We've been invited to tender for a folding electric golf trolley. The buyer is a joint purchasing office for municipal golf courses, which will hire them out, and they want 1,500 a year. There's a price ceiling, so we have to build each one for €450 in parts and labour. Their own staff will look after the fleet, so wheels, tyres and batteries have to change with bare hands or ordinary hand tools.

It carries one 25 kg bag and the golfer walks behind it. The schedule asks for 460 W of rated motor power in total, a 30% slope with a full bag, and at least 8 km/h on the flat. One charge has to last a round: 8 km with 150 m of climbing. The courses own chargers for 25.2 V lithium packs, and an adapter lead is fine. When a battery dies, the hirer pushes the trolley home, up that same slope if need be, and it mustn't fold up on them. People also lean on the grips to turn these things, so allow for 160 N straight down.

It goes through gates, so no wider than 750 mm in use. Folded, with everything still on it, it has to fit in 900 x 750 x 500 mm, and it should weigh 13 kg at most with the battery. Grip height has to adjust at least from 900 to 1,000 mm. It lives outdoors in rain, mud and wet grass. It needs a speed control and a stop at the hand, and holders for a scorecard, a drink (bottles up to 73 mm across) and an umbrella (handles up to 35 mm).

## Design

**What the slope and the hirer ask**

I assume 12 kg of trolley, so 37 kg rolls with a full bag. Up 30%, with a rolling resistance of 0.08 on grass, it needs 104 + 28 = about 130 N. That figure counts twice: the motors must give it, and so must a hirer pushing at the grips with a dead battery. The third load is the 160 N pressed down on the grips to turn.

I choose three wheels, with the two large ones driven at the back. A swivelling front wheel would save the golfer from leaning on the handle, but it runs downhill on a side slope. A fixed wheel holds its line, if it can be aimed. Its stub axle therefore sits between spherical washers, and two set screws swing it 1° each way.

**Power inside the axle**

One 460 W motor would need a differential, or would pull to one side. Two 230 W gearmotors need neither, and they fit inside a 60 x 3 axle tube: the bore is 54 and the gearbox 52. The 110 mm between them takes the controller, sheltered from rain, with the tube as its heat sink.

At 4,400 rpm, 230 W is 0.5 N m. Through 25:1 at 80% that gives 10 N m at 176 rpm, and the slope asks 132 N x 0.146 m / 2 = 9.6 N m. On 292 mm wheels, 176 rpm is 9.7 km/h.

The gearbox should carry no wheel load, so each 12 mm shaft of hardened 420 stainless runs in its own two 6001 bearings. With the front wheel lifted, each rear wheel bears (363 + 160) / 2 = 261 N. The weakest section is the cross-pin hole, 58 mm inboard of the tread's middle when the wheel is set free: 15 N m on 84 mm³ is about 180 MPa, which hardened 420 bears with room to spare as a single load. But the shaft turns under it, and the hole and the latch grooves are notches, so its fatigue life is still to be worked out. The outer bearing takes 1.0 kN against a static rating of about 2.4 kN.

A dead trolley mustn't drag its gearboxes. Four pins in each hub enter a collar on the shaft, and a sprung plate drops into one of two shaft grooves 6 mm apart. In the outer groove the pins clear the collar by 1 mm and the wheel runs free. Hold the plate down and the wheel comes off without tools.

**Folding, but not under a push**

The mast turns on two pins 50 mm above the axle and folds 86° forward, until the handle hinge lies on the bag pad. The handle folds back beside the mast. That only works if they lie side by side, so the handle sits 40 mm left of the mast.

Leaning on the grips presses the mast's heel onto a 10 mm stop pin. At the lowest working grip height that is 77 N m from the hand, 34 from the bag's lean and 3 from weight: 114 N m.

Pushing uphill does the opposite and tries to fold the mast. With the grips at 1,140 mm it is 130 N x 0.945 m = 123 N m. A strapped-in bag holds back only 34 N m, so I can't rely on it. A sprung hook between the lugs of the mast's foot snaps under the same stop pin. Its lever is 32 mm, so it bears 3.8 kN, which calls for a milled, hardened hook rather than bent sheet. Its face leans so that the load draws it shut.

The handle hinge has to hold 160 N x 0.504 m = 81 N m. A plain friction joint of this size would need far more clamping than a hand can give, so the halves meet in 36 face teeth, which give steps of 10°. At a mean radius of 19 mm and with a friction of 0.15, the 30° flanks push apart with 1.7 kN. A hand giving 3 N m to the M8 knob clamps with 1.9 kN. Two turns free the teeth, and a spring parts them.

**One tube, bent three ways**

A cast frame would need dear tooling for 1,500 a year. I use one bought tube, 28 x 3 in 6061, for the lower frame, mast and handle. It is bent in the soft T4 temper, welded, then aged for 8 h at 175 °C with no quench, so it stays straight. Teeth, reamed holes and threads come after that. The tube's section modulus is 1,334 mm³, so the worst push puts 92 MPa in the mast, and a bag on the lifted nose about 60 MPa in the lower tube. Both are modest for aged 6061, even at a weld.

Most parts that need close fits are turned or milled from bar. Shapes that would cost too much to cut are moulded: wheels, knobs, brackets and clamps in glass-filled nylon, the umbrella tube and scorecard tray in ASA for sunlight. One clamp mould serves both sides of the handle. The drive treads are moulded 3.5% small and stretched on, so staff can replace them without changing a wheel.

**Battery and wiring**

Seven cells in series give 25.2 V. The round takes 65 Wh of rolling and 15 Wh of climbing, or about 133 Wh from the pack at 60% efficiency. Two cells in parallel hold 151 Wh, too little once they age, and would run at their 15 A limit at the 30 A peak. Three hold 227 Wh. The pack slides up off a bracket beside the lower tube.

Its lead plugs into a socket on the mast. Two power wires and a signal cable run down the mast, between the inner ends of the pivot pins, which are 18 mm apart, and through a grommet into the axle. The signal cable also runs up through the hinge, round its spring, to the speed dial and stop button. The button's contact is normally closed, so a broken core also stops the drive.

**Building and mending**

The welded frame comes first, then the controller slides into the axle and a drive unit closes each end. The mast goes in behind the stop pin, moves forward so that its hook passes under, and gets its pins. Handle, rests, front wheel, battery and accessories follow, and the rear wheels latch on last. A drive comes out after its wheel and four radial screws. The front wheel hangs on a single arm and comes off with one nut.

**Against the brief**

- Bag of 25 kg: shafts, bearings and tubes hold a steady load by the sums above; fatigue of the shafts and welds must be worked out before release, and shocks on rough ground are to be tested.
- 460 W: met, 2 x 230 W.
- 8 km/h: met, 9.7.
- 30% slope: to be tested. The torque is enough by estimate, 9.6 of 10 N m, but with only 4% in hand. Grip on wet grass is just as open, since 130 N must come from wheels that carry about 300 N.
- One round: 133 of 227 Wh by estimate, to be tested.
- 25.2 V chargers: voltage met if they suit packs of 25.2 V nominal and end at 7 x 4.2 = 29.4 V. One that ends at 25.2 V is for six cells and won't fill this pack, so the buyer must confirm which they are. Each trolley is to come with an adapter lead, not in the model yet, which takes the battery's plug in a socket of the mast's kind. Its other end is open until the buyer names the plug and the current of the courses' chargers.
- Pushed by hand without folding: not shown yet. The mast holds by calculation with the grips at 1,140 mm, but the hook, its 6 mm pin and the foot's lugs have still to be worked out for 3.8 kN.
- 160 N on the grips: to be tested. With both hands at the lowest working setting the teeth hold by calculation, if the knob is done up firmly, but the margin is only about a tenth, and leaning on one grip also tilts the joint. Past that margin the halves begin to rock, but the teeth can't jump: they overlap by 2 mm, and even 160 N at the outer end of the left grip, 157 mm from the teeth, puts only about 1.7 kN + 160 N x 0.157 m / 0.019 m = 3.0 kN on the M8 bolt. That is 83 MPa, far too little to stretch it so. The test must include 160 N on one grip.
- Width 750 mm: met, 662, or 674 with both wheels free.
- Folded size: met, about 795 x 665 x 420 mm with the accessories on.
- 13 kg: 11.8 without the parking brake; to be weighed again with it.
- Grips 900 to 1,000 mm: met, 785 to 1,140, in steps of 52 to 86 mm.
- Speed control and stop at the hand: met, a dial 60 mm and a button 38 mm ahead of the crossbar.
- Scorecard: met for cards up to 111 x 151 mm, which clear the tray's rounded corners, with no tees in their holders.
- Bottle and umbrella: met, 74.7 mm just above the cup's floor and 35.6 mm at the bottom of the umbrella tube. The umbrella's hold in wind is to be tested.
- Rain and mud: seals, gaskets and coated boards are in place; to be tested.
- Hand tools: met for wheels and battery; stretching tyres on and off by hand is to be tested.
- €450: not costed, which must be done before we tender. The shared tube, twin drives, shared clamp mould and absence of castings serve it.

One weak spot can't stay: safe parking on a slope is missed. There is no mechanical brake, so a trolley parked on a slope can creep and must stand across it. It could roll into someone, so before release both rear wheels need a parking brake that holds them either way, even when they run free, with 104 N x 0.146 m / 2 = 7.6 N m each, tried on a wet 30% slope, nose up and across. Nose down it would still slide on wet grass, so a warning printed on the inside of the tray's clear lid, out of the rain, forbids that: with the weight about 0.45 m up and a wheelbase of 0.57 m, the rear wheels then carry only 300 N - 2 x 104 N x 0.45 m / 0.57 m = 136 N. Still to be worked out are what the brake grips, since a free wheel sits 6 mm further out, and how the golfer sets both sides. The brake takes from the 1.2 kg and the 4% of torque in hand and from the €450, and the model that follows has neither the brake nor the warning yet.

Another point stays open. The button stops the drive but is no emergency stop; unscrewing and pulling the battery plug isolates it. A risk assessment must settle before release whether the trolley needs a real one. I accept that the grips sit 40 mm left of centre.

design.py (build123d, millimetres) builds the pieces and their assembly, and ends with product, the parts list, where each made piece names the folder of its shop programs. Its other words: bodies: what moves as one, the first standing still; joins: how the copies of a body hold; joints: a tree, each at 0 in the pose drawn; stops: copies that meet at the end of a range; couples: gears, screws, belts and cables; rolls: how it runs on the floor; springs: their two ends; cables: drawn only; order: each copy with the way it comes from, and how far; show: about six seconds of the product at work; along: threaded on before the wire is fixed; carries: the load of its use; yearly: how many are made in a year; spec: the ratings, loads, sizes and flows of such a product; drives: what moves each axis; tools: tool points with their payload. Part 1 of 4:

FILE: design.py
"""Folding electric golf trolley: two gearmotors in the rear axle, lithium battery on the frame.

x points to the rear, y to the right, z up; the rear axle lies over x = 0.
Angles in the side view count from +x toward +z.
"""

import math

from build123d import *


LEFT, RIGHT = -1, 1
SIDES = (LEFT, RIGHT)
BASE = (Align.CENTER, Align.CENTER, Align.MIN)
TOP = (Align.CENTER, Align.CENTER, Align.MAX)
TAP_DRILL = {3: 2.5, 4: 3.3, 5: 4.2, 6: 5.0, 8: 6.8}
CLEARANCE = {3: 3.4, 4: 4.5, 5: 5.5, 6: 6.6, 8: 9.0}
DRAFT = 0.7
PRESS = 0.03  # holes for dowels in aluminium are this much under size
MOULDED_PRESS = 0.08  # and seats in mouldings
INSERT_MELT = 0.26  # and seats for heat-set inserts
STRETCH, FRONT_STRETCH = 0.965, 0.98  # a tyre is moulded to this share of its rim's size; the driven ones grip harder


def sin(angle):
    return math.sin(math.radians(angle))


def cos(angle):
    return math.cos(math.radians(angle))


def tan(angle):
    return math.tan(math.radians(angle))


def reach(start, length, heading):
    return start[0] + length * cos(heading), start[1] + length * sin(heading)


def along(steps, start=(0, 0), heading=0):
    """The end and the heading of a run of straights (length) and bends (angle, radius)."""
    for step in steps:
        angle, length = (step[0], 2 * step[1] * sin(abs(step[0]) / 2)) if isinstance(step, tuple) else (0, step)
        start, heading = reach(start, length, heading + angle / 2), heading + angle
    return start, heading


def ring_of(radius, count, first=0):
    return [reach((0, 0), radius, first + k * 360 / count) for k in range(count)]


# ---- Wheels
WHEEL_R, WHEEL_WIDTH, TRACK, SPOKES = 146, 52, 576, 5
RIM_BORE, RIM_FLOOR, RIM_LIP, RIM_FLANGE = 129, 133, 139, 3.5  # radii, and the flange's thickness
WHEEL_AT = 290  # the face that is screwed to the hub, from the middle of the trolley
RIM_FROM, RIM_TO = TRACK / 2 - WHEEL_WIDTH / 2 - WHEEL_AT, TRACK / 2 + WHEEL_WIDTH / 2 - WHEEL_AT
BOSS_R, BOSS_BORE, BOSS_FLOOR = 22, 19, 4
BOSS_LEAD_IN, BOSS_LEAD_ANGLE = 1.25, 20  # at the bore's mouth, for the cap's O-ring
BOSS_MOUTH = BOSS_BORE + BOSS_LEAD_IN * tan(BOSS_LEAD_ANGLE)
SPOKE_WIDTH, SPOKE_WALL, SPOKE_DISH = 16, 3, 14
SPOKE_ROWS = [(BOSS_BORE + 1, 18, 22), (27, SPOKE_WIDTH, 20.5), (124, SPOKE_WIDTH, 0), (127.5, 18, 0.5), (131, 23, 2)]  # radius, width, top
WHEEL_TURN = {LEFT: 2, RIGHT: 18}
TREAD_CROWN, TREAD_ARROWS, GROOVE_DEPTH, TYRE_INSET = 3, 30, 1.2, 0.2
FRONT_R, FRONT_WIDTH, FRONT_TURN, FRONT_ARROWS = 78, 38, -6, 16
FRONT_BORE, FRONT_FLOOR, FRONT_LIP = 65, 68.5, 72.5
FRONT_HUB_R, FRONT_HUB_HALF = 14, 16
FRONT_BEARING = (10, 22, 6)  # 6900, sealed (2RS): bore, outside, width
FRONT_SHOULDER = FRONT_HUB_HALF - FRONT_BEARING[2]
FRONT_FLOAT = 0.3  # the right bearing is pressed up to the spacer, this far short of its shoulder, so that the nut doesn't load the balls

# ---- Axle and drives; each _AT is a distance from the middle of the trolley
AXLE = (0, WHEEL_R)
AXLE_D, AXLE_WALL, AXLE_END, AXLE_SEAT = 60, 3, 215, 55
AXLE_MOUTH, AXLE_STEP_AT = 56, 197.5  # wider than the O-ring, which passes the screw holes untouched
AXLE_SCREW_AT, AXLE_SCREWS, AXLE_THREAD, CABLE_HOLE = 202, 4, 9.5, 18
HOUSING_AT, HOUSING_LENGTH = 185, 45
BEARING = (12, 28, 8)  # 6001: bore, outside, width
BEARING_SEAT, SEAL_D, SEAL_WIDTH, SEAL_BORE = 37, 22, 5, 15
O_RING_Z, O_RING_GROOVE = 7, (51.7, 2.8)  # for a 51 x 2 ring, inboard of the screws
GEARBOX_D, GEARBOX_LENGTH, GEARBOX_PILOT, GEARBOX_PCD, RATIO = 52, 45, 3, 42, 25
BEARING_SPAN = BEARING_SEAT - GEARBOX_PILOT
GEARBOX_SCREWS = ring_of(GEARBOX_PCD / 2, 4, 45)
GEARBOX_SINK, SEALING_RING = (9.5, 6.5), (9, 5.1, 1)
MOTOR_D, MOTOR_LENGTH, MOTOR_RPM = 50, 80, 4400
MOTOR_TABS, MOTOR_TAB_WIDTHS, MOTOR_TAB_LENGTH = [(-6, 14), (6, 14)], (6.3, 4.8), 5  # unlike flat tabs key the leads
MOTOR_TAB_PLUS = (RIGHT, LEFT)  # the drive on which each tab takes plus; plus on the wide tab turns a gearmotor clockwise, seen on its shaft
SHAFT_AT, SHAFT_LENGTH, SHAFT_D, SHAFT_SEAT_D = HOUSING_AT + GEARBOX_PILOT, 112, 11.97, 12.005  # the seat is k5
TANG_D, TANG_LENGTH, TANG_FLATS, TANG_FLAT_LENGTH = 16, 16, 9.95, 12
COLLAR_AT, COLLAR_D, COLLAR_BOSS, COLLAR_LENGTH, CROSS_PIN_D, CROSS_PIN_Z = 231.5, 40, (24, 8), 14, 4, 4
DRIVE_PINS, DRIVE_PIN_D, DRIVE_PIN_OUT, DRIVE_PIN_DEPTH, DRIVE_PIN_HOLE = ring_of(16.5, 4, 45), 4, 8.5, 11.5, 4.3
HUB_AT, HUB_D, HUB_DRUM, HUB_NECK_D, HUB_SPIGOT = 249, 44, 16, 38, (18, 10)
HUB_LENGTH, HUB_BUSH = WHEEL_AT - HUB_AT, (14, 12.05, 20)  # bush: outside, bore, length
WHEEL_SCREWS, WHEEL_THREAD = ring_of(14, SPOKES, 180 / SPOKES), 13
COVER_THICK, COVER_SCREWS, COVER_THREAD, COVER_SINK = 3, ring_of(16, 2), 6.5, 6.8
FREEWHEEL, LATCH_GROOVE = 6, (9.5, 2.3)
LATCH_WIDTH, LATCH_THICK, LATCH_TRAVEL, LATCH_HOLE = 17, 2, 1.75, 13
LATCH_TAIL, LATCH_TAB_Y, LATCH_TAB, LATCH_TAIL_R, LATCH_TAB_R = -9.5, 26, 14, 4, 2
CHANNEL_WIDTH, CHANNEL_DEPTH = LATCH_WIDTH + 0.3, LATCH_THICK + 0.2
LATCH_EARS, EAR_PLAY, EAR_POCKET_R = (23, 5, 1), 0.3, 1.7  # ears: span, length, corner; they keep the latch in a hub that is off its shaft
LATCH_SPRING_D, LATCH_SPRING_WIRE, LATCH_SPRING_HOLE, LATCH_SPRING_Z, LATCH_SPRING_SEAT = 5, 0.5, 5.5, 8.5, 10
CAP_D, CAP_HEIGHT, CAP_HOLE = 42, 16, 22
CAP_RING_Z, CAP_GROOVE, WHEEL_WASHER = -3.8, (34.7, 2.8), (37, 19, 2)

# ---- Frame
TUBE_D, TUBE_WALL = 28, 3  # the wall
LOWER_MOUTH, LOWER_HEADING, SOCKET_DEPTH = (-104, 151.5), 172, 20
LOWER_R, NOSE_R, NOSE_BEND, NOSE_RUN, NOSE_END = 740, 62, -49.5, 33, 14
LOWER_STEPS = [SOCKET_DEPTH + 15, (21.5, LOWER_R), 1.5 * TUBE_D, (NOSE_BEND, NOSE_R), NOSE_RUN + NOSE_END]
LOWER_START = reach(LOWER_MOUTH, -SOCKET_DEPTH, LOWER_HEADING)
LOWER_END, NOSE_HEADING = along(LOWER_STEPS, LOWER_START, LOWER_HEADING)
NOSE = reach(LOWER_END, -NOSE_END, NOSE_HEADING)
LOWER_TOP, _ = along([LOWER_STEPS[0], (180 - LOWER_HEADING, LOWER_R)], LOWER_START, LOWER_HEADING)
LOWER_POST, POST_HEADING = along([*LOWER_STEPS[:2], 6], LOWER_START, LOWER_HEADING)
SOCKET_LENGTH, SOCKET_D, SOCKET_SCREW = 66, 40, 36
CHEEK_IN, CHEEK_THICK, CHEEK_RING = 18, 8, 37
PIVOT, MAST_HEADING, FOLD = (-8, 196), 77, 86
STOP_OFFSET, STOP_D = (39, -15), 10  # across and along the mast, from its pivot
STOP_PIN = reach(reach(PIVOT, STOP_OFFSET[0], MAST_HEADING - 90), STOP_OFFSET[1], MAST_HEADING)
PIVOT_D, PULLER, BUSH = 10, (5, 7), (12, 7, 18, 1)  # bush: outside, length, flange, its thickness
NOSE_BOSS_D, NOSE_BOSS_OUT = 25, 30
ARM_DOWELS, DOWEL_D, DOWEL_DEPTH, DOWEL_SEAT = ring_of(8.5, 2), 4, 10, (4.1, 4)
ARM_LENGTH, ARM_STEP, ARM_HEIGHT, ARM_BLOCK, ARM_HEAD = 100, 6, 18, 22, 26
ARM_SINK, ARM_HOLE, TRACKING_Z, FLUTE = (14, 7), 11, 12, (18, 82, 8, 1.5)  # flute: from, to, ball, depth
ARM_SLOPE = math.degrees(math.asin((NOSE[1] - FRONT_R) / ARM_LENGTH))
FRONT_AXLE, ARM_Y = reach(NOSE, -ARM_LENGTH, ARM_SLOPE), ARM_STEP - NOSE_BOSS_OUT
STUB_D, STUB_OUT, STUB_IN, STUB_THREAD, SPACER_D, OUTER_SPACER = 10, 35, 54, 13, 13.5, 4
BALL_WASHER, BALL_R, BALL_SEAT, SEAT_WASHER = (21, 10.5, 4), 15, 18.5, (21, 12, 4.2)  # DIN 6319 C and D for M10
BALL_CENTRE = BALL_SEAT / 2 / tan(59) - BALL_R / sin(59)  # from the mouth of its seat
BALL_BACK = BALL_CENTRE + math.sqrt(BALL_R ** 2 - (BALL_WASHER[1] / 2) ** 2) - BALL_WASHER[2]
PAD_WIDTH, PAD_FROM, PAD_TOP, PAD_BEND, PAD_SCREWS = 32, 6, 18, 41, (-2, 22)

# ---- Bag rests
REST_D, REST_MIDDLE, REST_BEND, REST_R, REST_ARM, REST_TILT = 16, 32, 34, 32, 90, 35
REST_STEPS = [REST_ARM, (REST_BEND, REST_R), REST_MIDDLE, (REST_BEND, REST_R), REST_ARM]
REST_TIP, _ = along([REST_MIDDLE / 2, *REST_STEPS[3:]])
SLEEVE_D, SLEEVE_BORE, SLEEVE_LENGTH, SLEEVE_END, CORD_SCREW, CORD_THREAD = 23, 15.6, 88, 3, 8, 8
POST_D, POST_LIP, LOWER_POST_HEIGHT = 20, 3, 37
POST_THREAD, POST_HOLE = 10.5, 13
UPPER_POST_HEADING, UPPER_POST_SEAT, UPPER_POST_HEIGHT = 123, 20, 57
CORD_D, TAB, TAB_THICK, TAB_EYE = 4, (60, 23, 2), 1.5, 6  # tab: length, width, corner

# ---- Mast and handle hinge
MAST_R, MAST_BEND, MAST_RUN, FOOT_TOP = 805, 31, 40, 14
HINGE, MAST_TOP_HEADING = along([MAST_RUN, (MAST_BEND, MAST_R), MAST_RUN], PIVOT, MAST_HEADING)
FOOT_R, FOOT_HALF, FOOT_SLOT, FOOT_WEB = 18, 16.8, 18, 7
FOOT_SPIGOT, FOOT_LEAD_IN, FOOT_GROMMET = (21.7, 15, 24), 0.8, 5  # spigot: outside, bore, length; it stands in the mast and backs the weld
MAST_BEVEL = 2  # at both ends: lets the welds go through the wall
KNUCKLE_R, KNUCKLE_SEAT, CHAMBER_R, HINGE_Y = 23, 18, 15, -20  # 4 of land lies between each tube and the teeth, for its weld
MAST_KNUCKLE, HANDLE_KNUCKLE, CHAMBER_DEPTH, KNUCKLE_HOLE = 48, 39, 28.5, 16
MAST_STEPS = [MAST_RUN - FOOT_TOP, (MAST_BEND, MAST_R), MAST_RUN - KNUCKLE_SEAT]
TEETH, TOOTH_TIP, TOOTH_FLANK, HINGE_LIFT = 36, 1, 30, 2.5
HANDLE_UP, HANDLE_DOWN, HANDLE_FOLDED = 54.9, -111.1, -100  # to the bag rest, to the cheek, and stowed; from -20 to 30 the grips stand 785 to 1,140 high
BOLT_D, BOLT_LENGTH, KNOB_D, KNOB_HEIGHT, KNOB_FLUTES = 8, 100, 46, 25, 36
KNOB_GROOVES, KNOB_GROOVE_PITCH, KNOB_GROOVE = 5, 5, (14, 2, 0.6)  # across its face: the radius that they fill, width, depth
KNOB_BUSH = (12, 20, 16)  # across flats, length, thread
PORT_BEND, PORT_D, PORT_OUT, PORT_HOLE = 5.3, 22, 28, 12
PORT, PORT_HEADING = along([MAST_RUN, (PORT_BEND, MAST_R)], PIVOT, MAST_HEADING)

# ---- Mast latch: a sprung hook between the foot's lugs, which takes the stop pin; x lies across the mast and y along it
HOOK_PIVOT, HOOK_PIN, HOOK_BORE = (34, -3), (6, 32), 6.1  # from the mast's pivot; pin: diameter, length
HOOK_WIDTH, HOOK_REBATE, HOOK_LEDGE = FOOT_SLOT - 0.4, 7.4, 5.1  # the spring's rebate: its depth, and its wall from the pivot
HOOK_THROAT, HOOK_HOLLOW, HOOK_FACE, HOOK_PLAY = 11, 5.4, 18, 0.15  # the face leans so that a push on the mast draws the hook shut
HOOK_NOSE, HOOK_NOSE_R, HOOK_RAMP = 2.5, 0.8, -35  # its reach past the stop pin's middle, its round, the heading of its underside
HOOK_TOE, HOOK_TAIL, HOOK_TAIL_THICK, HOOK_OPEN = 21, (38, -17), 5, 22  # a finger lifts the tail
WEB_END = 24  # the foot's web ends in a land for the latch's horn and spring
HOOK_SPRING_WIRE, HOOK_SPRING_R, HOOK_SPRING_TURNS, HOOK_SPRING_PITCH = 1.2, 4.2, 4, 1.3
HOOK_SPRING_LEGS, HOOK_SPRING_HEADINGS = (18, 10), (110, 16.3)  # on the web, and in the rebate

# ---- Handle
HANDLE_Y, HANDLE_HEADING, HANDLE_R, HANDLE_BEND = 2 * HINGE_Y, 49, 620, -36
HANDLE_RUN, BAR_RUN, HANDLE_TAIL, POD_RUN = 40, 94, 24, 45
HANDLE_STEPS = [HANDLE_RUN - KNUCKLE_SEAT, (HANDLE_BEND, HANDLE_R), BAR_RUN + HANDLE_TAIL]
HANDLE_STRAIGHT, GRIP_HEADING = along([HANDLE_RUN, (HANDLE_BEND, HANDLE_R)], HINGE, HANDLE_HEADING)
BAR, POD = reach(HANDLE_STRAIGHT, BAR_RUN, GRIP_HEADING), reach(HANDLE_STRAIGHT, POD_RUN, GRIP_HEADING)
BAR_D, BAR_WALL, BAR_HALF, BAR_HOLE, GRIP_FROM, GRIP_BORE = 22, 2, 146, 22.2, 17, 21.4
RING_D, RING_BORE, RING_LENGTH = 29, 22.1, 9
GRIP_LENGTH = BAR_HALF - RING_LENGTH - GRIP_FROM
GRIP_ROWS = [(0, 15, 15.5), (30, 14.5, 16), (60, 14.5, 20), (90, 14.5, 29), (108, 14.5, 29), (GRIP_LENGTH, 14, 17)]  # along, radius, palm wing
GUSSET_THICK, GUSSET_LENGTH = 6, 36
POD_SIZE, POD_FOOT, POD_TOP, POD_WALL, POD_SCREW, POD_SLOT = (62, 22), 10.2, 21, 2, 26.5, (42, 15, 3.5)
POD_GASKET, POD_SADDLE, POT_SEAL = 1, TUBE_D / 2 + 0.8, (11, 7, 0.6)  # the gasket is squeezed by a fifth
DIAL_X, BUTTON_X, DIAL_D, DIAL_HEIGHT, POT_BODY = -11, 11, 20, 12, 10

# ---- Accessories
CLAMP, CLAMP_HEADING = along([HANDLE_RUN, (-29.2, HANDLE_R)], HINGE, HANDLE_HEADING)
CLAMP_R, CLAMP_FACE_R, CLAMP_FACE, CLAMP_WALL, CLAMP_GAP, CLAMP_EAR, CLAMP_SCREW = 20.5, 19, 52, 3, 0.5, 5, 25
UMBRELLA_HEADING, UMBRELLA_LENGTH, UMBRELLA_R, UMBRELLA_WALL, UMBRELLA_DRAFT = 211, 207, 21.6, 2, 0.55  # 35.6 across at the floor, for a 35 handle
UMBRELLA_BAND, UMBRELLA_PAD = (30, 150, 18, 0.6), (142, 174, 25, 1.5)  # raised on the tube: from, to, width, height
UMBRELLA_WINDOW = (178, 197, 14, 4)  # a T: from, to, its bar's length, width
EYE_HALF, THUMB_X, THUMB_BOSS, THUMB_LENGTH, THUMB_OUT = 24, 160, 32, 35, 3  # the screw clamps handles from 17 up
EYE_TEETH, EYE_TOOTH, EYE_RIBS, EYE_LIFT = 24, (2.6, 1.2), 6, 1.5  # tooth: width at its root, height
LOBE_R, LOBE_SKIRT, LOBE_HEIGHT, PEG_D, PEG_LENGTH, PEG_HEAD = 26, 3, 30, 11, 4.2, 2.4
CUP_R, CUP_WALL, CUP_TAPER, CUP_RIM, CUP_BOTTOM, CUP_FLARE = 40, 1.8, 0.85, -53, -156, 6.5  # 74.7 across at the floor, for a 73 bottle
HANGER_RIB = (2.2, 2.2)  # down each edge: width, height
HANGER_WIDTH, HANGER_THICK, CUP_SLOTS, CUP_SLOT_PITCH, CUP_SLOT = 34, 3, 5, 14, (26, 7, 5.5)  # slot: half its length, drop, width
TRAY_SIZE, TRAY_FLOOR, TRAY_HEIGHT, TRAY_TILT = (120, 160), 2.5, 8, -5
TRAY_CENTRE, TRAY_SCREWS = (-32, 78, 33), [(-14, -56), (24, -56)]  # from the bracket's pivot; in the tray
TEE_HOLDERS = [(-38, -70), (48, -70)]
LID_HINGE, LID_PIN_D, LID_LUG_Y, LID_LUG, LID_OPEN = (-65, 8), 2.5, 48, 8, 283
BRACKET_THICK, BRACKET_SHELF, SHELF_THICK = 4, (-55, 10, 36), 3.5

# ---- Battery and controller
CASE_SIZE, CASE_WALL, TUB_HEIGHT, LID_HEIGHT, CASE_CORNER = (145, 65), 2, 55, 23.5, 4
HANGER_PLATE, PLATE_Z, PLATE_DROP, SADDLE_SCREW = (96, 44, 3.5), 18, 30, 19.5
BUMPER_SINK = 1.3  # a rubber bumper in the plate presses the case against its rails
BUMPER = (26, -14, PLATE_Z + HANGER_PLATE[2] - BUMPER_SINK)
CASE_Y, CASE_Z = PLATE_Z + HANGER_PLATE[2] + 0.3 + CASE_SIZE[1] / 2, 123
CELL_D, CELL_LENGTH, CELL_PITCH, SERIES, PARALLEL = 18.4, 65, 19.6, 7, 3
CELL_RING = (17.5, 10, 0.3)  # fish paper on each plus end: outside, hole, thickness
HOLDER_POCKET, HOLDER_DEPTH, HOLDER_WALL, HOLDER_HOLE, HOLDER_LUG = 18.6, 5, 1, 6.6, (10.8, 2, 1)  # lug: size, corner, thickness
HOLDER_R = HOLDER_POCKET / 2 + HOLDER_WALL
HOLDER_SIZE = ((SERIES - 1) * CELL_PITCH + 2 * HOLDER_R, (PARALLEL - 1) * CELL_PITCH + 2 * HOLDER_R)
CELL_SHIFT, STRIP, FOAM, FOAM_GAP, PROTECTOR = -0.7, 0.3, 1.5, 1, (100, 50, 4.5)  # the foam is squeezed into its gap
CELL_PAD = (112, 52, 4)
STRIP_OVER, STRIP_CORNER, STRIP_TAB, WELD_SLIT = 4, 1.5, (5, 6), (3, 1)  # tab: width, length; slit: between its centres, width
CELL_Z = CASE_WALL + FOAM_GAP + HOLDER_LUG[2]
CELL_X = [CELL_SHIFT + (k - (SERIES - 1) / 2) * CELL_PITCH for k in range(SERIES)]
GAUGE_X, GAUGE = 66, (4, 14)
LEAD_D, LEAD_Y, GROMMET_D, GROMMET_SQUEEZE = 7.5, CELL_PITCH / 2, 10.5, 0.25  # two cores of 2.5 mm2
CONTROLLER, BOARD_Z, BOARD_THICK = (84, 46), -10, 1.6
BOARD_SCREWS, BOARD_SPACER, GAP_PAD = [(x, y) for x in (-38, 38) for y in (-16, 16)], (6, 3.2, 4), (66, 40, 4.5)
MOTOR_PLUG_X, MOTOR_PLUG_PITCH, POWER_PLUG, POWER_PLUG_PITCH, SIGNAL_PLUG = 37, 5, (0, 0), 7.2, (0, 14)  # XT30 and XT60
FUSE, FUSE_PEG = (0.4, -9.5), 2.4  # the middle of its holder, and the hole there
POWER_WIRE, SIGNAL_CABLE, MOTOR_WIRE, WIRE_PITCH = 3, 4, 2.6, 5
GROMMET_WAYS = [(-WIRE_PITCH / 2, -3, POWER_WIRE), (WIRE_PITCH / 2, -3, POWER_WIRE), (0, 3, SIGNAL_CABLE)]
GROMMET_BEAD = 1  # the axle grommet's inner lip, which is pushed through the hole
CARRIER_TOP, CARRIER_WIDTH, CARRIER_SCREW = BOARD_Z - BOARD_SPACER[2], 42, 36
CARRIER_SEAT, CARRIER_RING = (10, 0.5), (8, 4.1, 1)  # a flat under each screw, and its sealing ring
HANDLE_BOARD, HANDLE_PLUG_X, POT_LUGS, POT_LUG_SLOT = (40, 14, 3), 2.5, 9.6, (1.8, 1.1)

# ---- Turned outlines: (radius, z) from the lower end up
HOUSING_SPIGOT = AXLE_END - HOUSING_AT
AXLE_BORE = [(AXLE_D / 2 - AXLE_WALL, HOUSING_AT - 1.5), (AXLE_SEAT / 2, HOUSING_AT - 1), (AXLE_SEAT / 2, AXLE_STEP_AT - 2), (AXLE_MOUTH / 2, AXLE_STEP_AT), (AXLE_MOUTH / 2, AXLE_END - 1), (AXLE_MOUTH / 2 + 0.5, AXLE_END)]
HOUSING_STEP = AXLE_STEP_AT - HOUSING_AT
HOUSING_OUTSIDE = [(26.7, 0), (AXLE_SEAT / 2 - 0.05, 1), (AXLE_SEAT / 2 - 0.05, HOUSING_STEP), (AXLE_MOUTH / 2 - 0.03, HOUSING_STEP + 1), (AXLE_MOUTH / 2 - 0.03, HOUSING_SPIGOT),
                   (AXLE_D / 2, HOUSING_SPIGOT), (AXLE_D / 2, HOUSING_LENGTH - 1), (AXLE_D / 2 - 1, HOUSING_LENGTH)]
HOUSING_SEAT_R = (BEARING[1] + 0.01) / 2  # H7: the outer rings slide in, and lie between the shoulder and the gearbox's pilot
HOUSING_BORE = [(BEARING[1] / 2 + 0.5, 0), (HOUSING_SEAT_R, 0.5), (HOUSING_SEAT_R, BEARING_SEAT), (SEAL_D / 2, BEARING_SEAT), (SEAL_D / 2, HOUSING_LENGTH - 0.5), (SEAL_D / 2 + 0.5, HOUSING_LENGTH)]
SHAFT_SEAT = BEARING_SPAN - 0.3
SHAFT_OUTSIDE = [(TANG_D / 2 - 1, -TANG_LENGTH), (TANG_D / 2, 1 - TANG_LENGTH), (TANG_D / 2, 0), (SHAFT_SEAT_D / 2, 0), (SHAFT_SEAT_D / 2, SHAFT_SEAT), (SHAFT_D / 2, SHAFT_SEAT), (SHAFT_D / 2, SHAFT_LENGTH - 2), (SHAFT_D / 2 - 1.5, SHAFT_LENGTH)]
SHAFT_GROOVES = [(HUB_AT - SHAFT_AT, *LATCH_GROOVE), (HUB_AT - SHAFT_AT + FREEWHEEL, *LATCH_GROOVE)]
SEAL_SLEEVE = COLLAR_AT - SHAFT_AT - BEARING_SPAN - 0.1  # its length, from the outer bearing to the collar
SEAL_SLEEVE_OUTSIDE = [(SEAL_BORE / 2 - 0.5, 0), (SEAL_BORE / 2, 1.5), (SEAL_BORE / 2, SEAL_SLEEVE)]
COLLAR_OUTSIDE = [(COLLAR_BOSS[0] / 2 - 0.5, 0), (COLLAR_BOSS[0] / 2, 0.5), (COLLAR_BOSS[0] / 2, COLLAR_BOSS[1]), (COLLAR_D / 2, COLLAR_BOSS[1]), (COLLAR_D / 2, COLLAR_LENGTH - 0.5), (COLLAR_D / 2 - 0.5, COLLAR_LENGTH)]
COLLAR_BORE = [(6.5, 0), (6, 0.5), (6, COLLAR_LENGTH)]
HUB_END = HUB_LENGTH + HUB_SPIGOT[1]
HUB_OUTSIDE = [(HUB_D / 2, 0), (HUB_D / 2, HUB_DRUM), (HUB_NECK_D / 2, HUB_DRUM + 3), (HUB_NECK_D / 2, HUB_LENGTH), (HUB_SPIGOT[0] / 2, HUB_LENGTH), (HUB_SPIGOT[0] / 2, HUB_END - 1), (HUB_SPIGOT[0] / 2 - 1, HUB_END)]
HUB_BORE = [((HUB_BUSH[0] - PRESS) / 2, 0), ((HUB_BUSH[0] - PRESS) / 2, HUB_END)]
CAP_OUTSIDE = [(BOSS_BORE - 0.75, -7), (BOSS_BORE - 0.25, -6.5), (BOSS_BORE - 0.25, 0), (CAP_D / 2, 0), (CAP_D / 2, CAP_HEIGHT - 3), (CAP_D / 2 - 1, CAP_HEIGHT - 1), (CAP_D / 2 - 3, CAP_HEIGHT)]
CAP_BORE = [(15, -7), (15, CAP_HEIGHT - 4), (CAP_HOLE / 2, CAP_HEIGHT - 4), (CAP_HOLE / 2, CAP_HEIGHT)]
SOCKET_OUTSIDE = [(16.5, 0), (SOCKET_D / 2, 30), (SOCKET_D / 2, SOCKET_LENGTH)]
SOCKET_BORE = [(TUBE_D / 2 + 0.5, 0), (TUBE_D / 2 + 0.1, 0.5), (TUBE_D / 2 + 0.1, SOCKET_DEPTH), (9, SOCKET_DEPTH), (9, SOCKET_LENGTH)]
PIVOT_OUTSIDE = [(PIVOT_D / 2 - 0.6, -17), (PIVOT_D / 2 - 0.03, -16), (PIVOT_D / 2 - 0.03, -CHEEK_THICK - 0.6), (PIVOT_D / 2 + 0.01, -CHEEK_THICK - 0.1), (PIVOT_D / 2 + 0.01, 0), (7.5, 0), (7.5, 2), (6.5, 3)]
STUB_COLLAR = -ARM_Y - FRONT_HUB_HALF
STUB_OUTSIDE = [(4, -STUB_IN), (STUB_D / 2, 1 - STUB_IN), (STUB_D / 2, -STUB_COLLAR), (SPACER_D / 2, -STUB_COLLAR), (SPACER_D / 2, BALL_BACK - 3), (9, BALL_BACK - 3), (9, BALL_BACK), (STUB_D / 2, BALL_BACK), (STUB_D / 2, STUB_OUT - 1), (4, STUB_OUT)]
TUBE_CAP_OUTSIDE = [(TUBE_D / 2 - TUBE_WALL - 0.7, -8), (TUBE_D / 2 - TUBE_WALL - 0.1, -7), (TUBE_D / 2 - TUBE_WALL - 0.1, 0), (TUBE_D / 2, 0), (TUBE_D / 2, 2.5), (TUBE_D / 2 - 1.5, 4)]
SPACERS = {"drive": (16, 12.2, BEARING_SPAN - 2 * BEARING[2] - 0.1), "front": (SPACER_D, 10.2, 2 * FRONT_SHOULDER + FRONT_FLOAT), "outer": (SPACER_D, 10.2, OUTER_SPACER)}


def knuckle_outside(length):
    return [(KNUCKLE_R - 0.5, -length), (KNUCKLE_R, 0.5 - length), (KNUCKLE_R, TOOTH_TIP)]


def knuckle_bore(length, hole):
    return [(hole / 2, -length), (hole / 2, -CHAMBER_DEPTH), (CHAMBER_R, -CHAMBER_DEPTH), (CHAMBER_R, TOOTH_TIP)]


# ---- Sketches and cutters that several pieces use
def half_section(outside, bore=None):
    bore = bore or [(0, outside[0][1]), (0, outside[-1][1])]
    with BuildSketch(Plane.XZ) as section:
        Polygon(*outside, *bore[::-1], align=None)
    return section.sketch


def centre_line(steps, start=(0, 0), heading=0):
    with BuildLine() as line:
        for step in steps:
            end, turned = along([step], start, heading)
            if isinstance(step, tuple):
                JernArc(start, (cos(heading), sin(heading)), step[1], step[0])
            else:
                Line(start, end)
            start, heading = end, turned
    return line.wire()


def bent_tube(steps, d, wall, start=(0, 0), heading=0):
    with BuildPart() as tube:
        with BuildSketch(Plane((*start, 0), x_dir=(0, 0, 1), z_dir=(cos(heading), sin(heading), 0))):
            Circle(d / 2)
            if wall:
                Circle(d / 2 - wall, mode=Mode.SUBTRACT)
        sweep(path=centre_line(steps, start, heading))
    return tube.part


def saddle_room(radius):
    """A frame tube that arches over the origin, along X."""
    start, _ = along([(3, radius)], heading=180)
    return bent_tube([(-6, radius)], TUBE_D, 0, start, 3)


def drilled(d, depth, thread=0, thread_depth=0):
    """A blind hole down from z = 0, with the drill's point and its thread."""
    mouth = [(thread / 2, -thread_depth), (thread / 2, 1)] if thread else [(d / 2, 1)]
    wall = [(d / 2, -depth), *([(d / 2, -thread_depth)] if thread else []), *mouth]
    with BuildPart() as hole:
        revolve(half_section(wall, [(0, -depth - d / 2 / tan(59)), (0, 1)]), Axis.Z)
    return hole.part


def tapped(size, depth):
    return drilled(TAP_DRILL[size], depth + size * 0.6, size, depth)


def radial(heading, radius, z=0):
    """On a round face about Z, looking out."""
    return Plane((*reach((0, 0), radius, heading), z), x_dir=(0, 0, 1), z_dir=(cos(heading), sin(heading), 0)).location


def rounded_box(size, corner, z0, z1, draft=DRAFT, at=(0, 0)):
    """Has its size at z0 and narrows toward z1."""
    less = 2 * abs(z1 - z0) * tan(draft)
    with BuildPart() as box:
        for z, cut in ((z0, 0), (z1, less)):
            with BuildSketch(Plane((*at, z))):
                RectangleRounded(size[0] - cut, size[1] - cut, corner - cut / 2)
        loft(ruled=True)
    return box.part


def peg(radius, z0, z1, draft=DRAFT):
    """A round boss or core with that radius at z0, narrowing toward z1."""
    with BuildPart() as cone:
        revolve(half_section([(radius, z0), (radius - abs(z1 - z0) * tan(draft), z1)]), Axis.Z)
    return cone.part


def insert_seat(d, length):
    """The tapered seat of a heat-set insert, from its mouth at z = 0 up, as a bore's outline."""
    bottom = (d + 1 - INSERT_MELT) / 2
    return [(bottom + length * tan(0.55), 0), (bottom, length)]


def spring_room(d, wire, length):
    with BuildPart() as spring:
        Cylinder(d / 2, length, align=BASE)
        Hole(d / 2 - wire)
    return spring.part


def bush_of(outside, bore, length):
    with BuildPart() as bush:
        Cylinder(outside / 2, length, align=BASE)
        Hole(bore / 2)
    return bush.part


def all_round(feature, count):
    """A circular pattern about Z."""
    return [feature.rotate(Axis.Z, k * 360 / count, transform=True) for k in range(count)]


def turned(outside, bore=None):
    with BuildPart() as piece:
        revolve(half_section(outside, bore), Axis.Z)
    return piece.part


# ---- Frame
AXLE_HOLE_HEADING = math.degrees(math.atan2(PIVOT[1] - AXLE[1], PIVOT[0] - AXLE[0]))


def make_axle_tube():
    with BuildPart() as axle:
        bore = [(r, -z) for r, z in AXLE_BORE[::-1]] + AXLE_BORE
        revolve(half_section([(AXLE_D / 2, -AXLE_END), (AXLE_D / 2, AXLE_END)], bore), Axis.Z)
        with Locations(*[radial(k * 360 / AXLE_SCREWS, AXLE_D / 2, side * AXLE_SCREW_AT) for k in range(AXLE_SCREWS) for side in SIDES]):
            Hole(CLEARANCE[4] / 2, 6)
        with Locations(*[radial(-90, AXLE_D / 2, side * CARRIER_SCREW) for side in SIDES]):
            CounterBoreHole(CLEARANCE[4] / 2, CARRIER_SEAT[0] / 2, CARRIER_SEAT[1], 6)
        with Locations(radial(AXLE_HOLE_HEADING, AXLE_D / 2)):
            Hole(CABLE_HOLE / 2, 8)
    return axle.part


def from_axle(point):
    return point[0] - AXLE[0], point[1] - AXLE[1]


CHEEK_SCREW = reach(LOWER_MOUTH, -SOCKET_SCREW, LOWER_HEADING)


def belt_round(*circles):
    """The outline that wraps the circles (centre, radius), given counter-clockwise."""
    touches = []
    for (a, ra), (b, rb) in zip(circles, circles[1:] + circles[:1]):
        out = math.degrees(math.atan2(b[1] - a[1], b[0] - a[0]) - math.acos((ra - rb) / math.dist(a, b)))
        touches += [reach(a, ra, out), reach(b, rb, out)]
    with BuildSketch() as outline:
        Polygon(*touches, align=None)
        for centre, radius in circles:
            with Locations(centre):
                Circle(radius)
    return outline.sketch


def make_cheek():
    ring = ((0, 0), CHEEK_RING)
    with BuildPart() as cheek:
        with BuildSketch():
            add(belt_round(ring, (from_axle(STOP_PIN), 11), (from_axle(PIVOT), FOOT_TOP - 1)))
            add(belt_round(ring, (from_axle(reach(CHEEK_SCREW, 9, LOWER_HEADING)), 12)))
            Circle(AXLE_D / 2 + 0.15, mode=Mode.SUBTRACT)
        extrude(amount=CHEEK_THICK)
        with Locations(from_axle(PIVOT), from_axle(STOP_PIN)):
            Hole((PIVOT_D - PRESS) / 2)
        with Locations(from_axle(CHEEK_SCREW)):
            Hole(CLEARANCE[6] / 2)
    return cheek.part


def make_frame_socket():
    with BuildPart() as socket:
        revolve(half_section(SOCKET_OUTSIDE, SOCKET_BORE), Axis.Z)
        with Locations(*[(0, side * (CHEEK_IN + 5), 0) for side in SIDES]):
            Box(SOCKET_D, 10, SOCKET_LENGTH, align=BASE, mode=Mode.SUBTRACT)
        with Locations(radial(90, 0, SOCKET_SCREW)):
            Hole(3)
    return socket.part


def pad_screw_seat(x, height):
    """On top of the lower tube's nose, in the tube's own coordinates."""
    end, heading = along(LOWER_STEPS)
    return Pos(*reach(end, -NOSE_END - x, heading)) * radial(heading - 90, height)


NOSE_SCREW = Pos(*reach(along(LOWER_STEPS)[0], -NOSE_END, NOSE_BEND + LOWER_STEPS[1][0]), TUBE_D / 2)


def make_lower_tube():
    with BuildPart() as tube:
        add(bent_tube(LOWER_STEPS, TUBE_D, TUBE_WALL))
        with Locations(*[pad_screw_seat(x, TUBE_D / 2) for x in PAD_SCREWS]):
            Hole(1.5, TUBE_WALL + 2)
        with Locations(NOSE_SCREW):  # the nose boss's tap runs out here
            Hole(4, TUBE_WALL + 2)
    return tube.part


def coped_boss(d, height):
    """A round boss along Z that sits on a frame tube lying along X."""
    with BuildPart() as boss:
        Cylinder(d / 2, height, align=BASE)
        Cylinder(TUBE_D / 2 + 0.05, 2 * d, rotation=(0, 90, 0), mode=Mode.SUBTRACT)
    return boss.part


ARM_CLOCKING = NOSE_HEADING - 180 - ARM_SLOPE
NOSE_DOWELS = ring_of(ARM_DOWELS[0][0], 2, -ARM_CLOCKING)


def make_nose_boss():
    with BuildPart() as boss:
        add(coped_boss(NOSE_BOSS_D, NOSE_BOSS_OUT))
        Hole(4)
        with Locations(*[(x, y, NOSE_BOSS_OUT) for x, y in NOSE_DOWELS]):
            add(drilled(DOWEL_D - PRESS, DOWEL_DEPTH), mode=Mode.SUBTRACT)
    return boss.part


def rest_seat(post, height):
    """Hollows the top of a post for the bag rest, which lies along Y, and taps it."""
    with BuildPart() as seated:
        add(post)
        with Locations((0, 0, height)):
            Cylinder(REST_D / 2, 2 * POST_D, rotation=(90, 0, 0), mode=Mode.SUBTRACT)
        with Locations((0, 0, height - REST_D / 2)):
            add(drilled(TAP_DRILL[6], POST_HOLE, 6, POST_THREAD), mode=Mode.SUBTRACT)
    return seated.part


def make_lower_post():
    return rest_seat(coped_boss(POST_D, LOWER_POST_HEIGHT - POST_LIP), LOWER_POST_HEIGHT)


def make_upper_post():
    height = UPPER_POST_HEIGHT - UPPER_POST_SEAT
    return rest_seat(turned([(POST_D / 2, 0), (POST_D / 2, height - POST_LIP)]), height)


def make_pivot_pin():
    with BuildPart() as pin:
        revolve(half_section(PIVOT_OUTSIDE), Axis.Z)
        with Locations((0, 0, PIVOT_OUTSIDE[-1][1])):  # for a puller
            add(tapped(*PULLER), mode=Mode.SUBTRACT)
    return pin.part


def make_tube_cap():
    return turned(TUBE_CAP_OUTSIDE)


PAD_STEPS = [NOSE_END + NOSE_RUN, (PAD_BEND, NOSE_R)]


def make_bag_pad():
    with BuildPart() as pad:
        with BuildSketch(Plane((-NOSE_END, 0, 0), x_dir=(0, 0, -1), z_dir=(1, 0, 0))) as section:
            with Locations((0, PAD_FROM)):
                Rectangle(PAD_WIDTH, PAD_TOP - PAD_FROM, align=(Align.CENTER, Align.MIN))
            fillet(section.vertices().group_by(Axis.Y)[-1], 7)
            Circle(TUBE_D / 2, mode=Mode.SUBTRACT)
        sweep(path=centre_line(PAD_STEPS, (-NOSE_END, 0)))
        Cylinder(NOSE_BOSS_D / 2 + 2, PAD_WIDTH, align=BASE, mode=Mode.SUBTRACT)  # clears the nose boss and its weld
        with Locations(*[Pos(x, 0) * radial(90, PAD_TOP) for x in PAD_SCREWS]):
            Hole(CLEARANCE[3] / 2, 6)
    return pad.part


def rest_arm(side):
    """The tip of a bag rest's arm: Z points out along it, X away from the bag."""
    return Plane((side * REST_TIP[0], REST_TIP[1], 0), x_dir=(side * sin(REST_BEND), -cos(REST_BEND), 0), z_dir=(side * cos(REST_BEND), sin(REST_BEND), 0)).location


REST_SCREW = Plane((0, 0, 0), x_dir=(1, 0, 0), z_dir=(0, cos(REST_TILT), sin(REST_TILT))).location


def make_bag_rest():
    with BuildPart() as rest:
        add(bent_tube(REST_STEPS, REST_D, 0, (-REST_TIP[0], REST_TIP[1]), -REST_BEND))
        with Locations(REST_SCREW):
            Hole(CLEARANCE[6] / 2, REST_D)
        with Locations(*[rest_arm(side) * radial(0, REST_D / 2, -CORD_SCREW) for side in SIDES]):
            add(tapped(4, CORD_THREAD), mode=Mode.SUBTRACT)
    return rest.part


def make_rest_sleeve():
    with BuildPart() as sleeve:
        with Locations((0, 0, SLEEVE_END)):
            Cylinder(SLEEVE_D / 2, SLEEVE_LENGTH + SLEEVE_END, align=TOP)
        fillet(sleeve.edges().sort_by(Axis.Z)[-1], 2.5)
        Cylinder(SLEEVE_BORE / 2, SLEEVE_LENGTH, align=TOP, mode=Mode.SUBTRACT)
        with Locations(radial(0, SLEEVE_D / 2, -CORD_SCREW)):
            Hole(CLEARANCE[4] / 2, 6)
    return sleeve.part


def make_pull_tab():
    with BuildPart() as tab:
        with BuildSketch():
            with Locations((TAB[0] / 2 - TAB_EYE, 0)):
                RectangleRounded(*TAB)
            Circle(CORD_D / 2, mode=Mode.SUBTRACT)
        extrude(amount=TAB_THICK)
    return tab.part


# ---- Front wheel
def arm_outline():
    block, head = ARM_BLOCK / 2, ARM_HEAD / 2
    with BuildSketch() as outline:
        Polygon((-block, -block), (block, -block), (block + 6, 2 - block), (ARM_LENGTH - head, -head), (ARM_LENGTH + head, -head),
                (ARM_LENGTH + head, head), (ARM_LENGTH - head, head), (block + 6, block - 2), (block, block), (-block, block), align=None)
        fillet(outline.vertices().group_by(Axis.X)[-1], 7)
        fillet(outline.vertices().group_by(Axis.X)[0], 4)
        fillet(outline.vertices().filter_by_position(Axis.X, block + 5, block + 7), 10)
    return outline.sketch


def ball_seat():
    return turned([(BALL_SEAT / 2, 0), (1, (BALL_SEAT / 2 - 1) / tan(59))])


def make_front_arm():
    start, end, ball, depth = FLUTE
    with BuildPart() as arm:
        extrude(arm_outline(), ARM_HEIGHT, dir=(0, 0, 1))
        with Locations((ARM_BLOCK / 2, 0, 0)):
            Box(ARM_LENGTH + ARM_HEAD, 2 * ARM_HEAD, ARM_STEP, align=(Align.MIN, Align.CENTER, Align.MIN), mode=Mode.SUBTRACT)
        Hole(ARM_HOLE / 2)  # the stub axle swings 1 degree each way in it, for tracking
        add(ball_seat(), mode=Mode.SUBTRACT)
        with Locations((ARM_LENGTH, 0, ARM_HEIGHT)):
            CounterBoreHole(CLEARANCE[8] / 2, ARM_SINK[0] / 2, ARM_SINK[1])
        with Locations(*[Pos(ARM_LENGTH + x, y, ARM_STEP) * Rot(180, 0, 0) for x, y in ARM_DOWELS]):
            add(drilled(*DOWEL_SEAT), mode=Mode.SUBTRACT)
        with Locations(radial(90, 0, TRACKING_Z)):
            Hole(2, ARM_BLOCK)
        with BuildSketch(Plane((0, 0, ARM_HEIGHT + ball / 2 - depth))):
            with Locations(((start + end) / 2, 0)):
                SlotCenterToCenter(end - start, ball)
            split(bisect_by=Plane.XZ)
        revolve(axis=Axis((0, 0, ARM_HEIGHT + ball / 2 - depth), (1, 0, 0)), mode=Mode.SUBTRACT)
    return arm.part


def make_stub_axle():
    return turned(STUB_OUTSIDE)


def make_drive_spacer():
    return bush_of(*SPACERS["drive"])


def make_front_spacer():
    return bush_of(*SPACERS["front"])


def make_outer_spacer():
    return bush_of(*SPACERS["outer"])

def rim_section(bore, floor, lip, z0, z1, parting):
    """A channel for the tyre; its bore widens both ways from the parting."""
    outside = [(lip, z0), (lip, z0 + RIM_FLANGE - 0.5), (floor, z0 + RIM_FLANGE), (floor, z1 - RIM_FLANGE), (lip, z1 - RIM_FLANGE + 0.5), (lip, z1)]
    return half_section(outside, [(bore + (parting - z0) * tan(DRAFT), z0), (bore, parting), (bore + (z1 - parting) * tan(DRAFT), z1)])


def tyre(radius, width, floor, lip, arrows, stretch):
    half, flange = width / 2 - TYRE_INSET, width / 2 - RIM_FLANGE
    floor, lip = stretch * floor - 0.1, FRONT_STRETCH * lip - 0.1
    with BuildPart() as skin:
        with BuildSketch(Plane.YZ):
            with BuildLine():
                ThreePointArc((radius - TREAD_CROWN - GROOVE_DEPTH, -half), (radius - GROOVE_DEPTH, 0), (radius - TREAD_CROWN - GROOVE_DEPTH, half))
                Polyline((radius - TREAD_CROWN - GROOVE_DEPTH, half), (radius + 2, half), (radius + 2, -half), (radius - TREAD_CROWN - GROOVE_DEPTH, -half))
            make_face()
        revolve(axis=Axis.Z)
    with BuildPart() as arrow:
        with BuildSketch(Plane.YZ.offset(radius - 12)):
            sweep_back, out = 0.8 * width, half - 3
            Polygon((sweep_back / 2, 0), (-sweep_back / 2, out), (-sweep_back / 2, out - 2.6), (sweep_back / 2 - 7, 0), (-sweep_back / 2, 2.6 - out), (-sweep_back / 2, -out), align=None)
        extrude(amount=14, dir=(1, 0, 0))
        add(skin.part, mode=Mode.INTERSECT)
    with BuildPart() as band:
        with BuildSketch(Plane.XZ):
            with BuildLine():
                ThreePointArc((radius - TREAD_CROWN, -half), (radius, 0), (radius - TREAD_CROWN, half))
                side = [(radius - TREAD_CROWN, half), (lip, half), (lip, flange + 0.5), (floor, flange)]
                Polyline(*side, *[(r, -z) for r, z in side[::-1]])
            make_face()
        revolve(axis=Axis.Z)
        add(all_round(arrow.part, arrows), mode=Mode.SUBTRACT)
    return band.part


def make_front_tyre():
    return tyre(FRONT_R, FRONT_WIDTH, FRONT_FLOOR, FRONT_LIP, FRONT_ARROWS, FRONT_STRETCH)


def front_hub_bore(stock=0):
    """From the middle of the hub out; the bearing seats are moulded with stock, and bored."""
    seat = (FRONT_BEARING[1] - MOULDED_PRESS) / 2
    return [(seat - 1.2, 0), (seat - 1, FRONT_SHOULDER), (seat - stock, FRONT_SHOULDER), (seat - stock, FRONT_HUB_HALF - 0.5), (seat - stock + 0.4, FRONT_HUB_HALF)]


def make_front_wheel(stock=0):
    outside, bore = [(FRONT_HUB_R + 0.3, 0), (FRONT_HUB_R, FRONT_HUB_HALF)], front_hub_bore(stock)
    with BuildPart() as spoke:
        with BuildSketch(Plane.YZ.offset(FRONT_HUB_R - 1.5)):
            quarter = [(3.8, 0), (3.6, 1.5), (1.8, 1.5), (1.4, 9)]
            half = quarter + [(-y, z) for y, z in quarter[::-1]]
            Polygon(*half, *[(y, -z) for y, z in half[-2:0:-1]], align=None)
        extrude(amount=FRONT_BORE - FRONT_HUB_R + 3)
    with BuildPart() as wheel:
        revolve(rim_section(FRONT_BORE, FRONT_FLOOR, FRONT_LIP, -FRONT_WIDTH / 2, FRONT_WIDTH / 2, 0), Axis.Z)
        revolve(half_section(*[[(r, -z) for r, z in line[:0:-1]] + line for line in (outside, bore)]), Axis.Z)
        with PolarLocations(0, SPOKES):
            add(spoke.part)
    return wheel.part


# ---- Drive
def make_end_housing():
    with BuildPart() as housing:
        revolve(half_section(HOUSING_OUTSIDE, HOUSING_BORE), Axis.Z)
        with Locations((0, 0, O_RING_Z - O_RING_GROOVE[1] / 2)):
            add(bush_of(AXLE_D, *O_RING_GROOVE), mode=Mode.SUBTRACT)
        with Locations(*[(x, y, HOUSING_LENGTH) for x, y in GEARBOX_SCREWS]):
            CounterBoreHole(CLEARANCE[5] / 2, GEARBOX_SINK[0] / 2, GEARBOX_SINK[1])
        with Locations(*[radial(k * 360 / AXLE_SCREWS, AXLE_MOUTH / 2, AXLE_SCREW_AT - HOUSING_AT) for k in range(AXLE_SCREWS)]):
            add(tapped(4, AXLE_THREAD), mode=Mode.SUBTRACT)
    return housing.part


SHAFT_PIN_Z = COLLAR_AT + CROSS_PIN_Z - SHAFT_AT


def make_drive_shaft():
    with BuildPart() as shaft:
        revolve(half_section(SHAFT_OUTSIDE), Axis.Z)
        for z, d, width in SHAFT_GROOVES:
            with Locations((0, 0, z)):
                add(bush_of(TANG_D, d, width), mode=Mode.SUBTRACT)
        with Locations(*[(0, side * (TANG_FLATS / 2 + 3), -TANG_LENGTH) for side in SIDES]):
            Box(TANG_D, 6, TANG_FLAT_LENGTH, align=BASE, mode=Mode.SUBTRACT)
        with Locations(radial(0, 0, SHAFT_PIN_Z)):
            Hole(CROSS_PIN_D / 2)
    return shaft.part


def make_seal_sleeve():
    """The lip seal runs on it, so the lip passes none of the shaft's grooves."""
    return turned(SEAL_SLEEVE_OUTSIDE, [(BEARING[0] / 2, 0), (BEARING[0] / 2, SEAL_SLEEVE)])


def make_drive_collar():
    with BuildPart() as collar:
        revolve(half_section(COLLAR_OUTSIDE, COLLAR_BORE), Axis.Z)
        with Locations(*DRIVE_PINS):
            Hole(DRIVE_PIN_HOLE / 2)
        with Locations(radial(0, 0, CROSS_PIN_Z)):
            Hole(CROSS_PIN_D / 2)
    return collar.part


def latch_channel():
    with BuildSketch() as channel:
        with Locations((0, LATCH_TAIL - LATCH_TRAVEL)):
            RectangleRounded(CHANNEL_WIDTH, HUB_D, 3.5, align=(Align.CENTER, Align.MIN))
    return channel.sketch


def ear_pocket():
    """Lets the latch's ears go in by its travel, and out by their play."""
    span, length, _ = LATCH_EARS
    with BuildSketch() as pocket:
        with Locations((0, length / 2 + EAR_PLAY)):
            RectangleRounded(span + EAR_POCKET_R, length + LATCH_TRAVEL + 2 * EAR_PLAY, EAR_POCKET_R, align=(Align.CENTER, Align.MAX))
    return pocket.sketch


def make_hub():
    with BuildPart() as hub:
        revolve(half_section(HUB_OUTSIDE, HUB_BORE), Axis.Z)
        extrude(latch_channel(), CHANNEL_DEPTH, mode=Mode.SUBTRACT)
        extrude(ear_pocket(), CHANNEL_DEPTH, mode=Mode.SUBTRACT)
        with Locations(*[Pos(x, y) * Rot(180, 0, 0) for x, y in DRIVE_PINS]):
            add(drilled(DRIVE_PIN_D - PRESS, DRIVE_PIN_DEPTH), mode=Mode.SUBTRACT)
        with Locations(*[Pos(x, y) * Rot(180, 0, 0) for x, y in COVER_SCREWS]):
            add(tapped(3, COVER_THREAD), mode=Mode.SUBTRACT)
        with Locations(*[(x, y, HUB_LENGTH) for x, y in WHEEL_SCREWS]):
            add(tapped(4, WHEEL_THREAD), mode=Mode.SUBTRACT)
        with Locations(radial(90, LATCH_SPRING_SEAT, LATCH_SPRING_Z)):
            Cylinder(LATCH_SPRING_HOLE / 2, HUB_D, align=BASE, mode=Mode.SUBTRACT)
    return hub.part


def make_hub_cover():
    with BuildPart() as cover:
        add(bush_of(HUB_D, LATCH_HOLE, COVER_THICK))
        with Locations(*DRIVE_PINS):
            Hole(DRIVE_PIN_HOLE / 2)
        with Locations(*[(x, y, COVER_THICK) for x, y in COVER_SCREWS]):
            CounterSinkHole(CLEARANCE[3] / 2, COVER_SINK / 2, counter_sink_angle=90)
    return cover.part


LATCH_EYE = (LATCH_HOLE - LATCH_GROOVE[0]) / 2


def make_hub_latch():
    with BuildPart() as latch:
        with BuildSketch(Plane.YZ) as side:
            Polygon((LATCH_TAIL, 0), (LATCH_TAB_Y + LATCH_THICK, 0), (LATCH_TAB_Y + LATCH_THICK, LATCH_TAB), (LATCH_TAB_Y, LATCH_TAB), (LATCH_TAB_Y, LATCH_THICK), (LATCH_TAIL, LATCH_THICK), align=None)
            fillet(side.vertices().sort_by_distance((LATCH_TAB_Y + LATCH_THICK, 0))[0], 2 * LATCH_THICK)
            fillet(side.vertices().sort_by_distance((LATCH_TAB_Y, LATCH_THICK))[0], LATCH_THICK)
        extrude(amount=LATCH_WIDTH / 2, both=True)
        fillet(latch.edges().filter_by(Axis.Z).group_by(Axis.Y)[0], LATCH_TAIL_R)
        fillet(latch.edges().filter_by(Axis.Y).group_by(Axis.Z)[-1], LATCH_TAB_R)
        with BuildSketch():
            RectangleRounded(*LATCH_EARS)
        extrude(amount=LATCH_THICK)
        with Locations((0, LATCH_EYE)):
            Hole(LATCH_HOLE / 2)
    return latch.part


def make_latch_spring():
    return spring_room(LATCH_SPRING_D, LATCH_SPRING_WIRE, LATCH_TAB_Y - LATCH_SPRING_SEAT)


def dish(lift=0):
    """All that lies inboard of the cone on which the spokes' open sides end."""
    return turned([(RIM_FLOOR, RIM_FROM - 5), (RIM_FLOOR, lift - SPOKE_DISH), (RIM_BORE - 2, lift - SPOKE_DISH), (BOSS_R + 4, lift)])


def spoke_body(rows, wall=0):
    with BuildPart() as spoke:
        for radius, width, top in rows:
            with BuildSketch(Plane.YZ.offset(radius)) as section:
                half, low = width / 2 - wall, -SPOKE_DISH - 2
                flare = (top - wall - low) * tan(1)
                Polygon((-half - flare, low), (half + flare, low), (half, top - wall), (-half, top - wall), align=None)
                fillet(section.vertices().group_by(Axis.Y)[-1], 1 if wall else 2)
        loft(ruled=True)
    return spoke.part


def spoke_room():
    with BuildPart() as room:
        add(spoke_body([(BOSS_R + 2, SPOKE_WIDTH, 21), SPOKE_ROWS[2], (RIM_BORE - 0.5, SPOKE_WIDTH, 0)], SPOKE_WALL))
        add(peg(RIM_BORE - 0.7, RIM_FROM, RIM_TO), mode=Mode.INTERSECT)
    return room.part


def make_drive_wheel():
    with BuildPart() as spoke:
        add(spoke_body(SPOKE_ROWS))
        add(spoke_room(), mode=Mode.SUBTRACT)
        add(dish(), mode=Mode.SUBTRACT)
    with BuildPart() as wheel:
        revolve(rim_section(RIM_BORE, RIM_FLOOR, RIM_LIP, RIM_FROM, RIM_TO, -SPOKE_DISH), Axis.Z)
        bore = [(HUB_SPIGOT[0] / 2 + 0.1, 0), (HUB_SPIGOT[0] / 2 + 0.15, BOSS_FLOOR), (BOSS_BORE - 0.25, BOSS_FLOOR), (BOSS_BORE, RIM_TO - 3), (BOSS_BORE, RIM_TO - BOSS_LEAD_IN), (BOSS_MOUTH, RIM_TO)]
        revolve(half_section([(BOSS_R + 0.3, 0), (BOSS_R, RIM_TO)], bore), Axis.Z)
        add(all_round(spoke.part, SPOKES))
        with Locations(*WHEEL_SCREWS):
            Hole(CLEARANCE[4] / 2)
    return wheel.part


def make_tread():
    return tyre(WHEEL_R, WHEEL_WIDTH, RIM_FLOOR, RIM_LIP, TREAD_ARROWS, STRETCH)


def make_wheel_washer():
    """Spreads the five screws' force over the nylon."""
    with BuildPart() as washer:
        add(bush_of(*WHEEL_WASHER))
        with Locations(*WHEEL_SCREWS):
            Hole(CLEARANCE[4] / 2)
    return washer.part


def make_hub_cap():
    with BuildPart() as cap:
        revolve(half_section(CAP_OUTSIDE, CAP_BORE), Axis.Z)
        with Locations((0, 0, CAP_RING_Z - CAP_GROOVE[1] / 2)):
            add(bush_of(CAP_D, *CAP_GROOVE), mode=Mode.SUBTRACT)
    return cap.part


def make_hub_plug():
    return turned([(CAP_HOLE / 2 - 0.3, -3.5), (CAP_HOLE / 2 + 0.25, -3), (CAP_HOLE / 2 + 0.25, 0), (13, 0), (12.98, 0.6), (12.5, 1)], [(9.2, -3.5), (9, -1), (0, -1), (0, 1)])


def carrier_section():
    with BuildSketch() as section:
        Circle(AXLE_D / 2 - AXLE_WALL)
        with Locations((0, CARRIER_TOP)):
            Rectangle(CARRIER_WIDTH, AXLE_D, align=(Align.CENTER, Align.MAX), mode=Mode.INTERSECT)
    return section.sketch


def make_controller_carrier():
    with BuildPart() as carrier:
        extrude(carrier_section(), CONTROLLER[0] / 2, both=True)
        with Locations(*[Pos(y, 0, x) * radial(90, 0) for x, y in BOARD_SCREWS]):
            Hole(1.5)
        with Locations(*[radial(90, 0, side * CARRIER_SCREW) for side in SIDES]):
            Hole(2)
    return carrier.part


def make_controller_board():
    with BuildPart() as board:
        with BuildSketch():
            Rectangle(*CONTROLLER)
            with Locations(*BOARD_SCREWS):
                Circle(1.6, mode=Mode.SUBTRACT)
            with Locations(FUSE):
                Circle(FUSE_PEG / 2, mode=Mode.SUBTRACT)
        extrude(amount=BOARD_THICK)
    return board.part


# ---- Mast
def foot_outline():
    heel, under = STOP_OFFSET[0] + 5, STOP_OFFSET[1] + STOP_D / 2
    with BuildSketch() as outline:
        Polygon((-FOOT_R, 0), (0, under), (heel, under), (heel, under + 9), (FOOT_R, FOOT_TOP), (-FOOT_R, FOOT_TOP), align=None)
        fillet(outline.vertices().group_by(Axis.X)[-1], 2)
        with BuildSketch(mode=Mode.PRIVATE) as belly:
            Circle(FOOT_R)
            split(bisect_by=Plane.XZ)
        add(belly.sketch)
        fillet(outline.vertices().sort_by_distance((FOOT_R - 3, under))[0], 8)
    return outline.sketch


def make_mast_foot():
    with BuildPart() as foot:
        extrude(foot_outline(), FOOT_HALF, both=True)
        with Locations((0, FOOT_TOP - FOOT_WEB)):  # the cables pass between the two lugs
            Box(6 * FOOT_R, 3 * FOOT_R, FOOT_SLOT, align=(Align.CENTER, Align.MAX, Align.CENTER), mode=Mode.SUBTRACT)
        with Locations((WEB_END, FOOT_TOP)):
            Box(FOOT_R, FOOT_R, FOOT_SLOT, align=(Align.MIN, Align.MAX, Align.CENTER), mode=Mode.SUBTRACT)
        Hole(BUSH[0] / 2)
        with Locations(HOOK_PIVOT):
            Hole((HOOK_PIN[0] - PRESS) / 2)
        with Locations(radial(90, FOOT_TOP)):
            add(bush_of(*FOOT_SPIGOT))
        chamfer(foot.faces().sort_by(Axis.Y)[-1].edges(), FOOT_LEAD_IN)
        with Locations(radial(-90, FOOT_WEB - FOOT_TOP)):
            CounterBoreHole(FOOT_SPIGOT[1] / 2, CABLE_HOLE / 2, FOOT_GROMMET, FOOT_WEB + 0.5)
    return foot.part


def from_hook(x, y):
    return x - HOOK_PIVOT[0], y - HOOK_PIVOT[1]
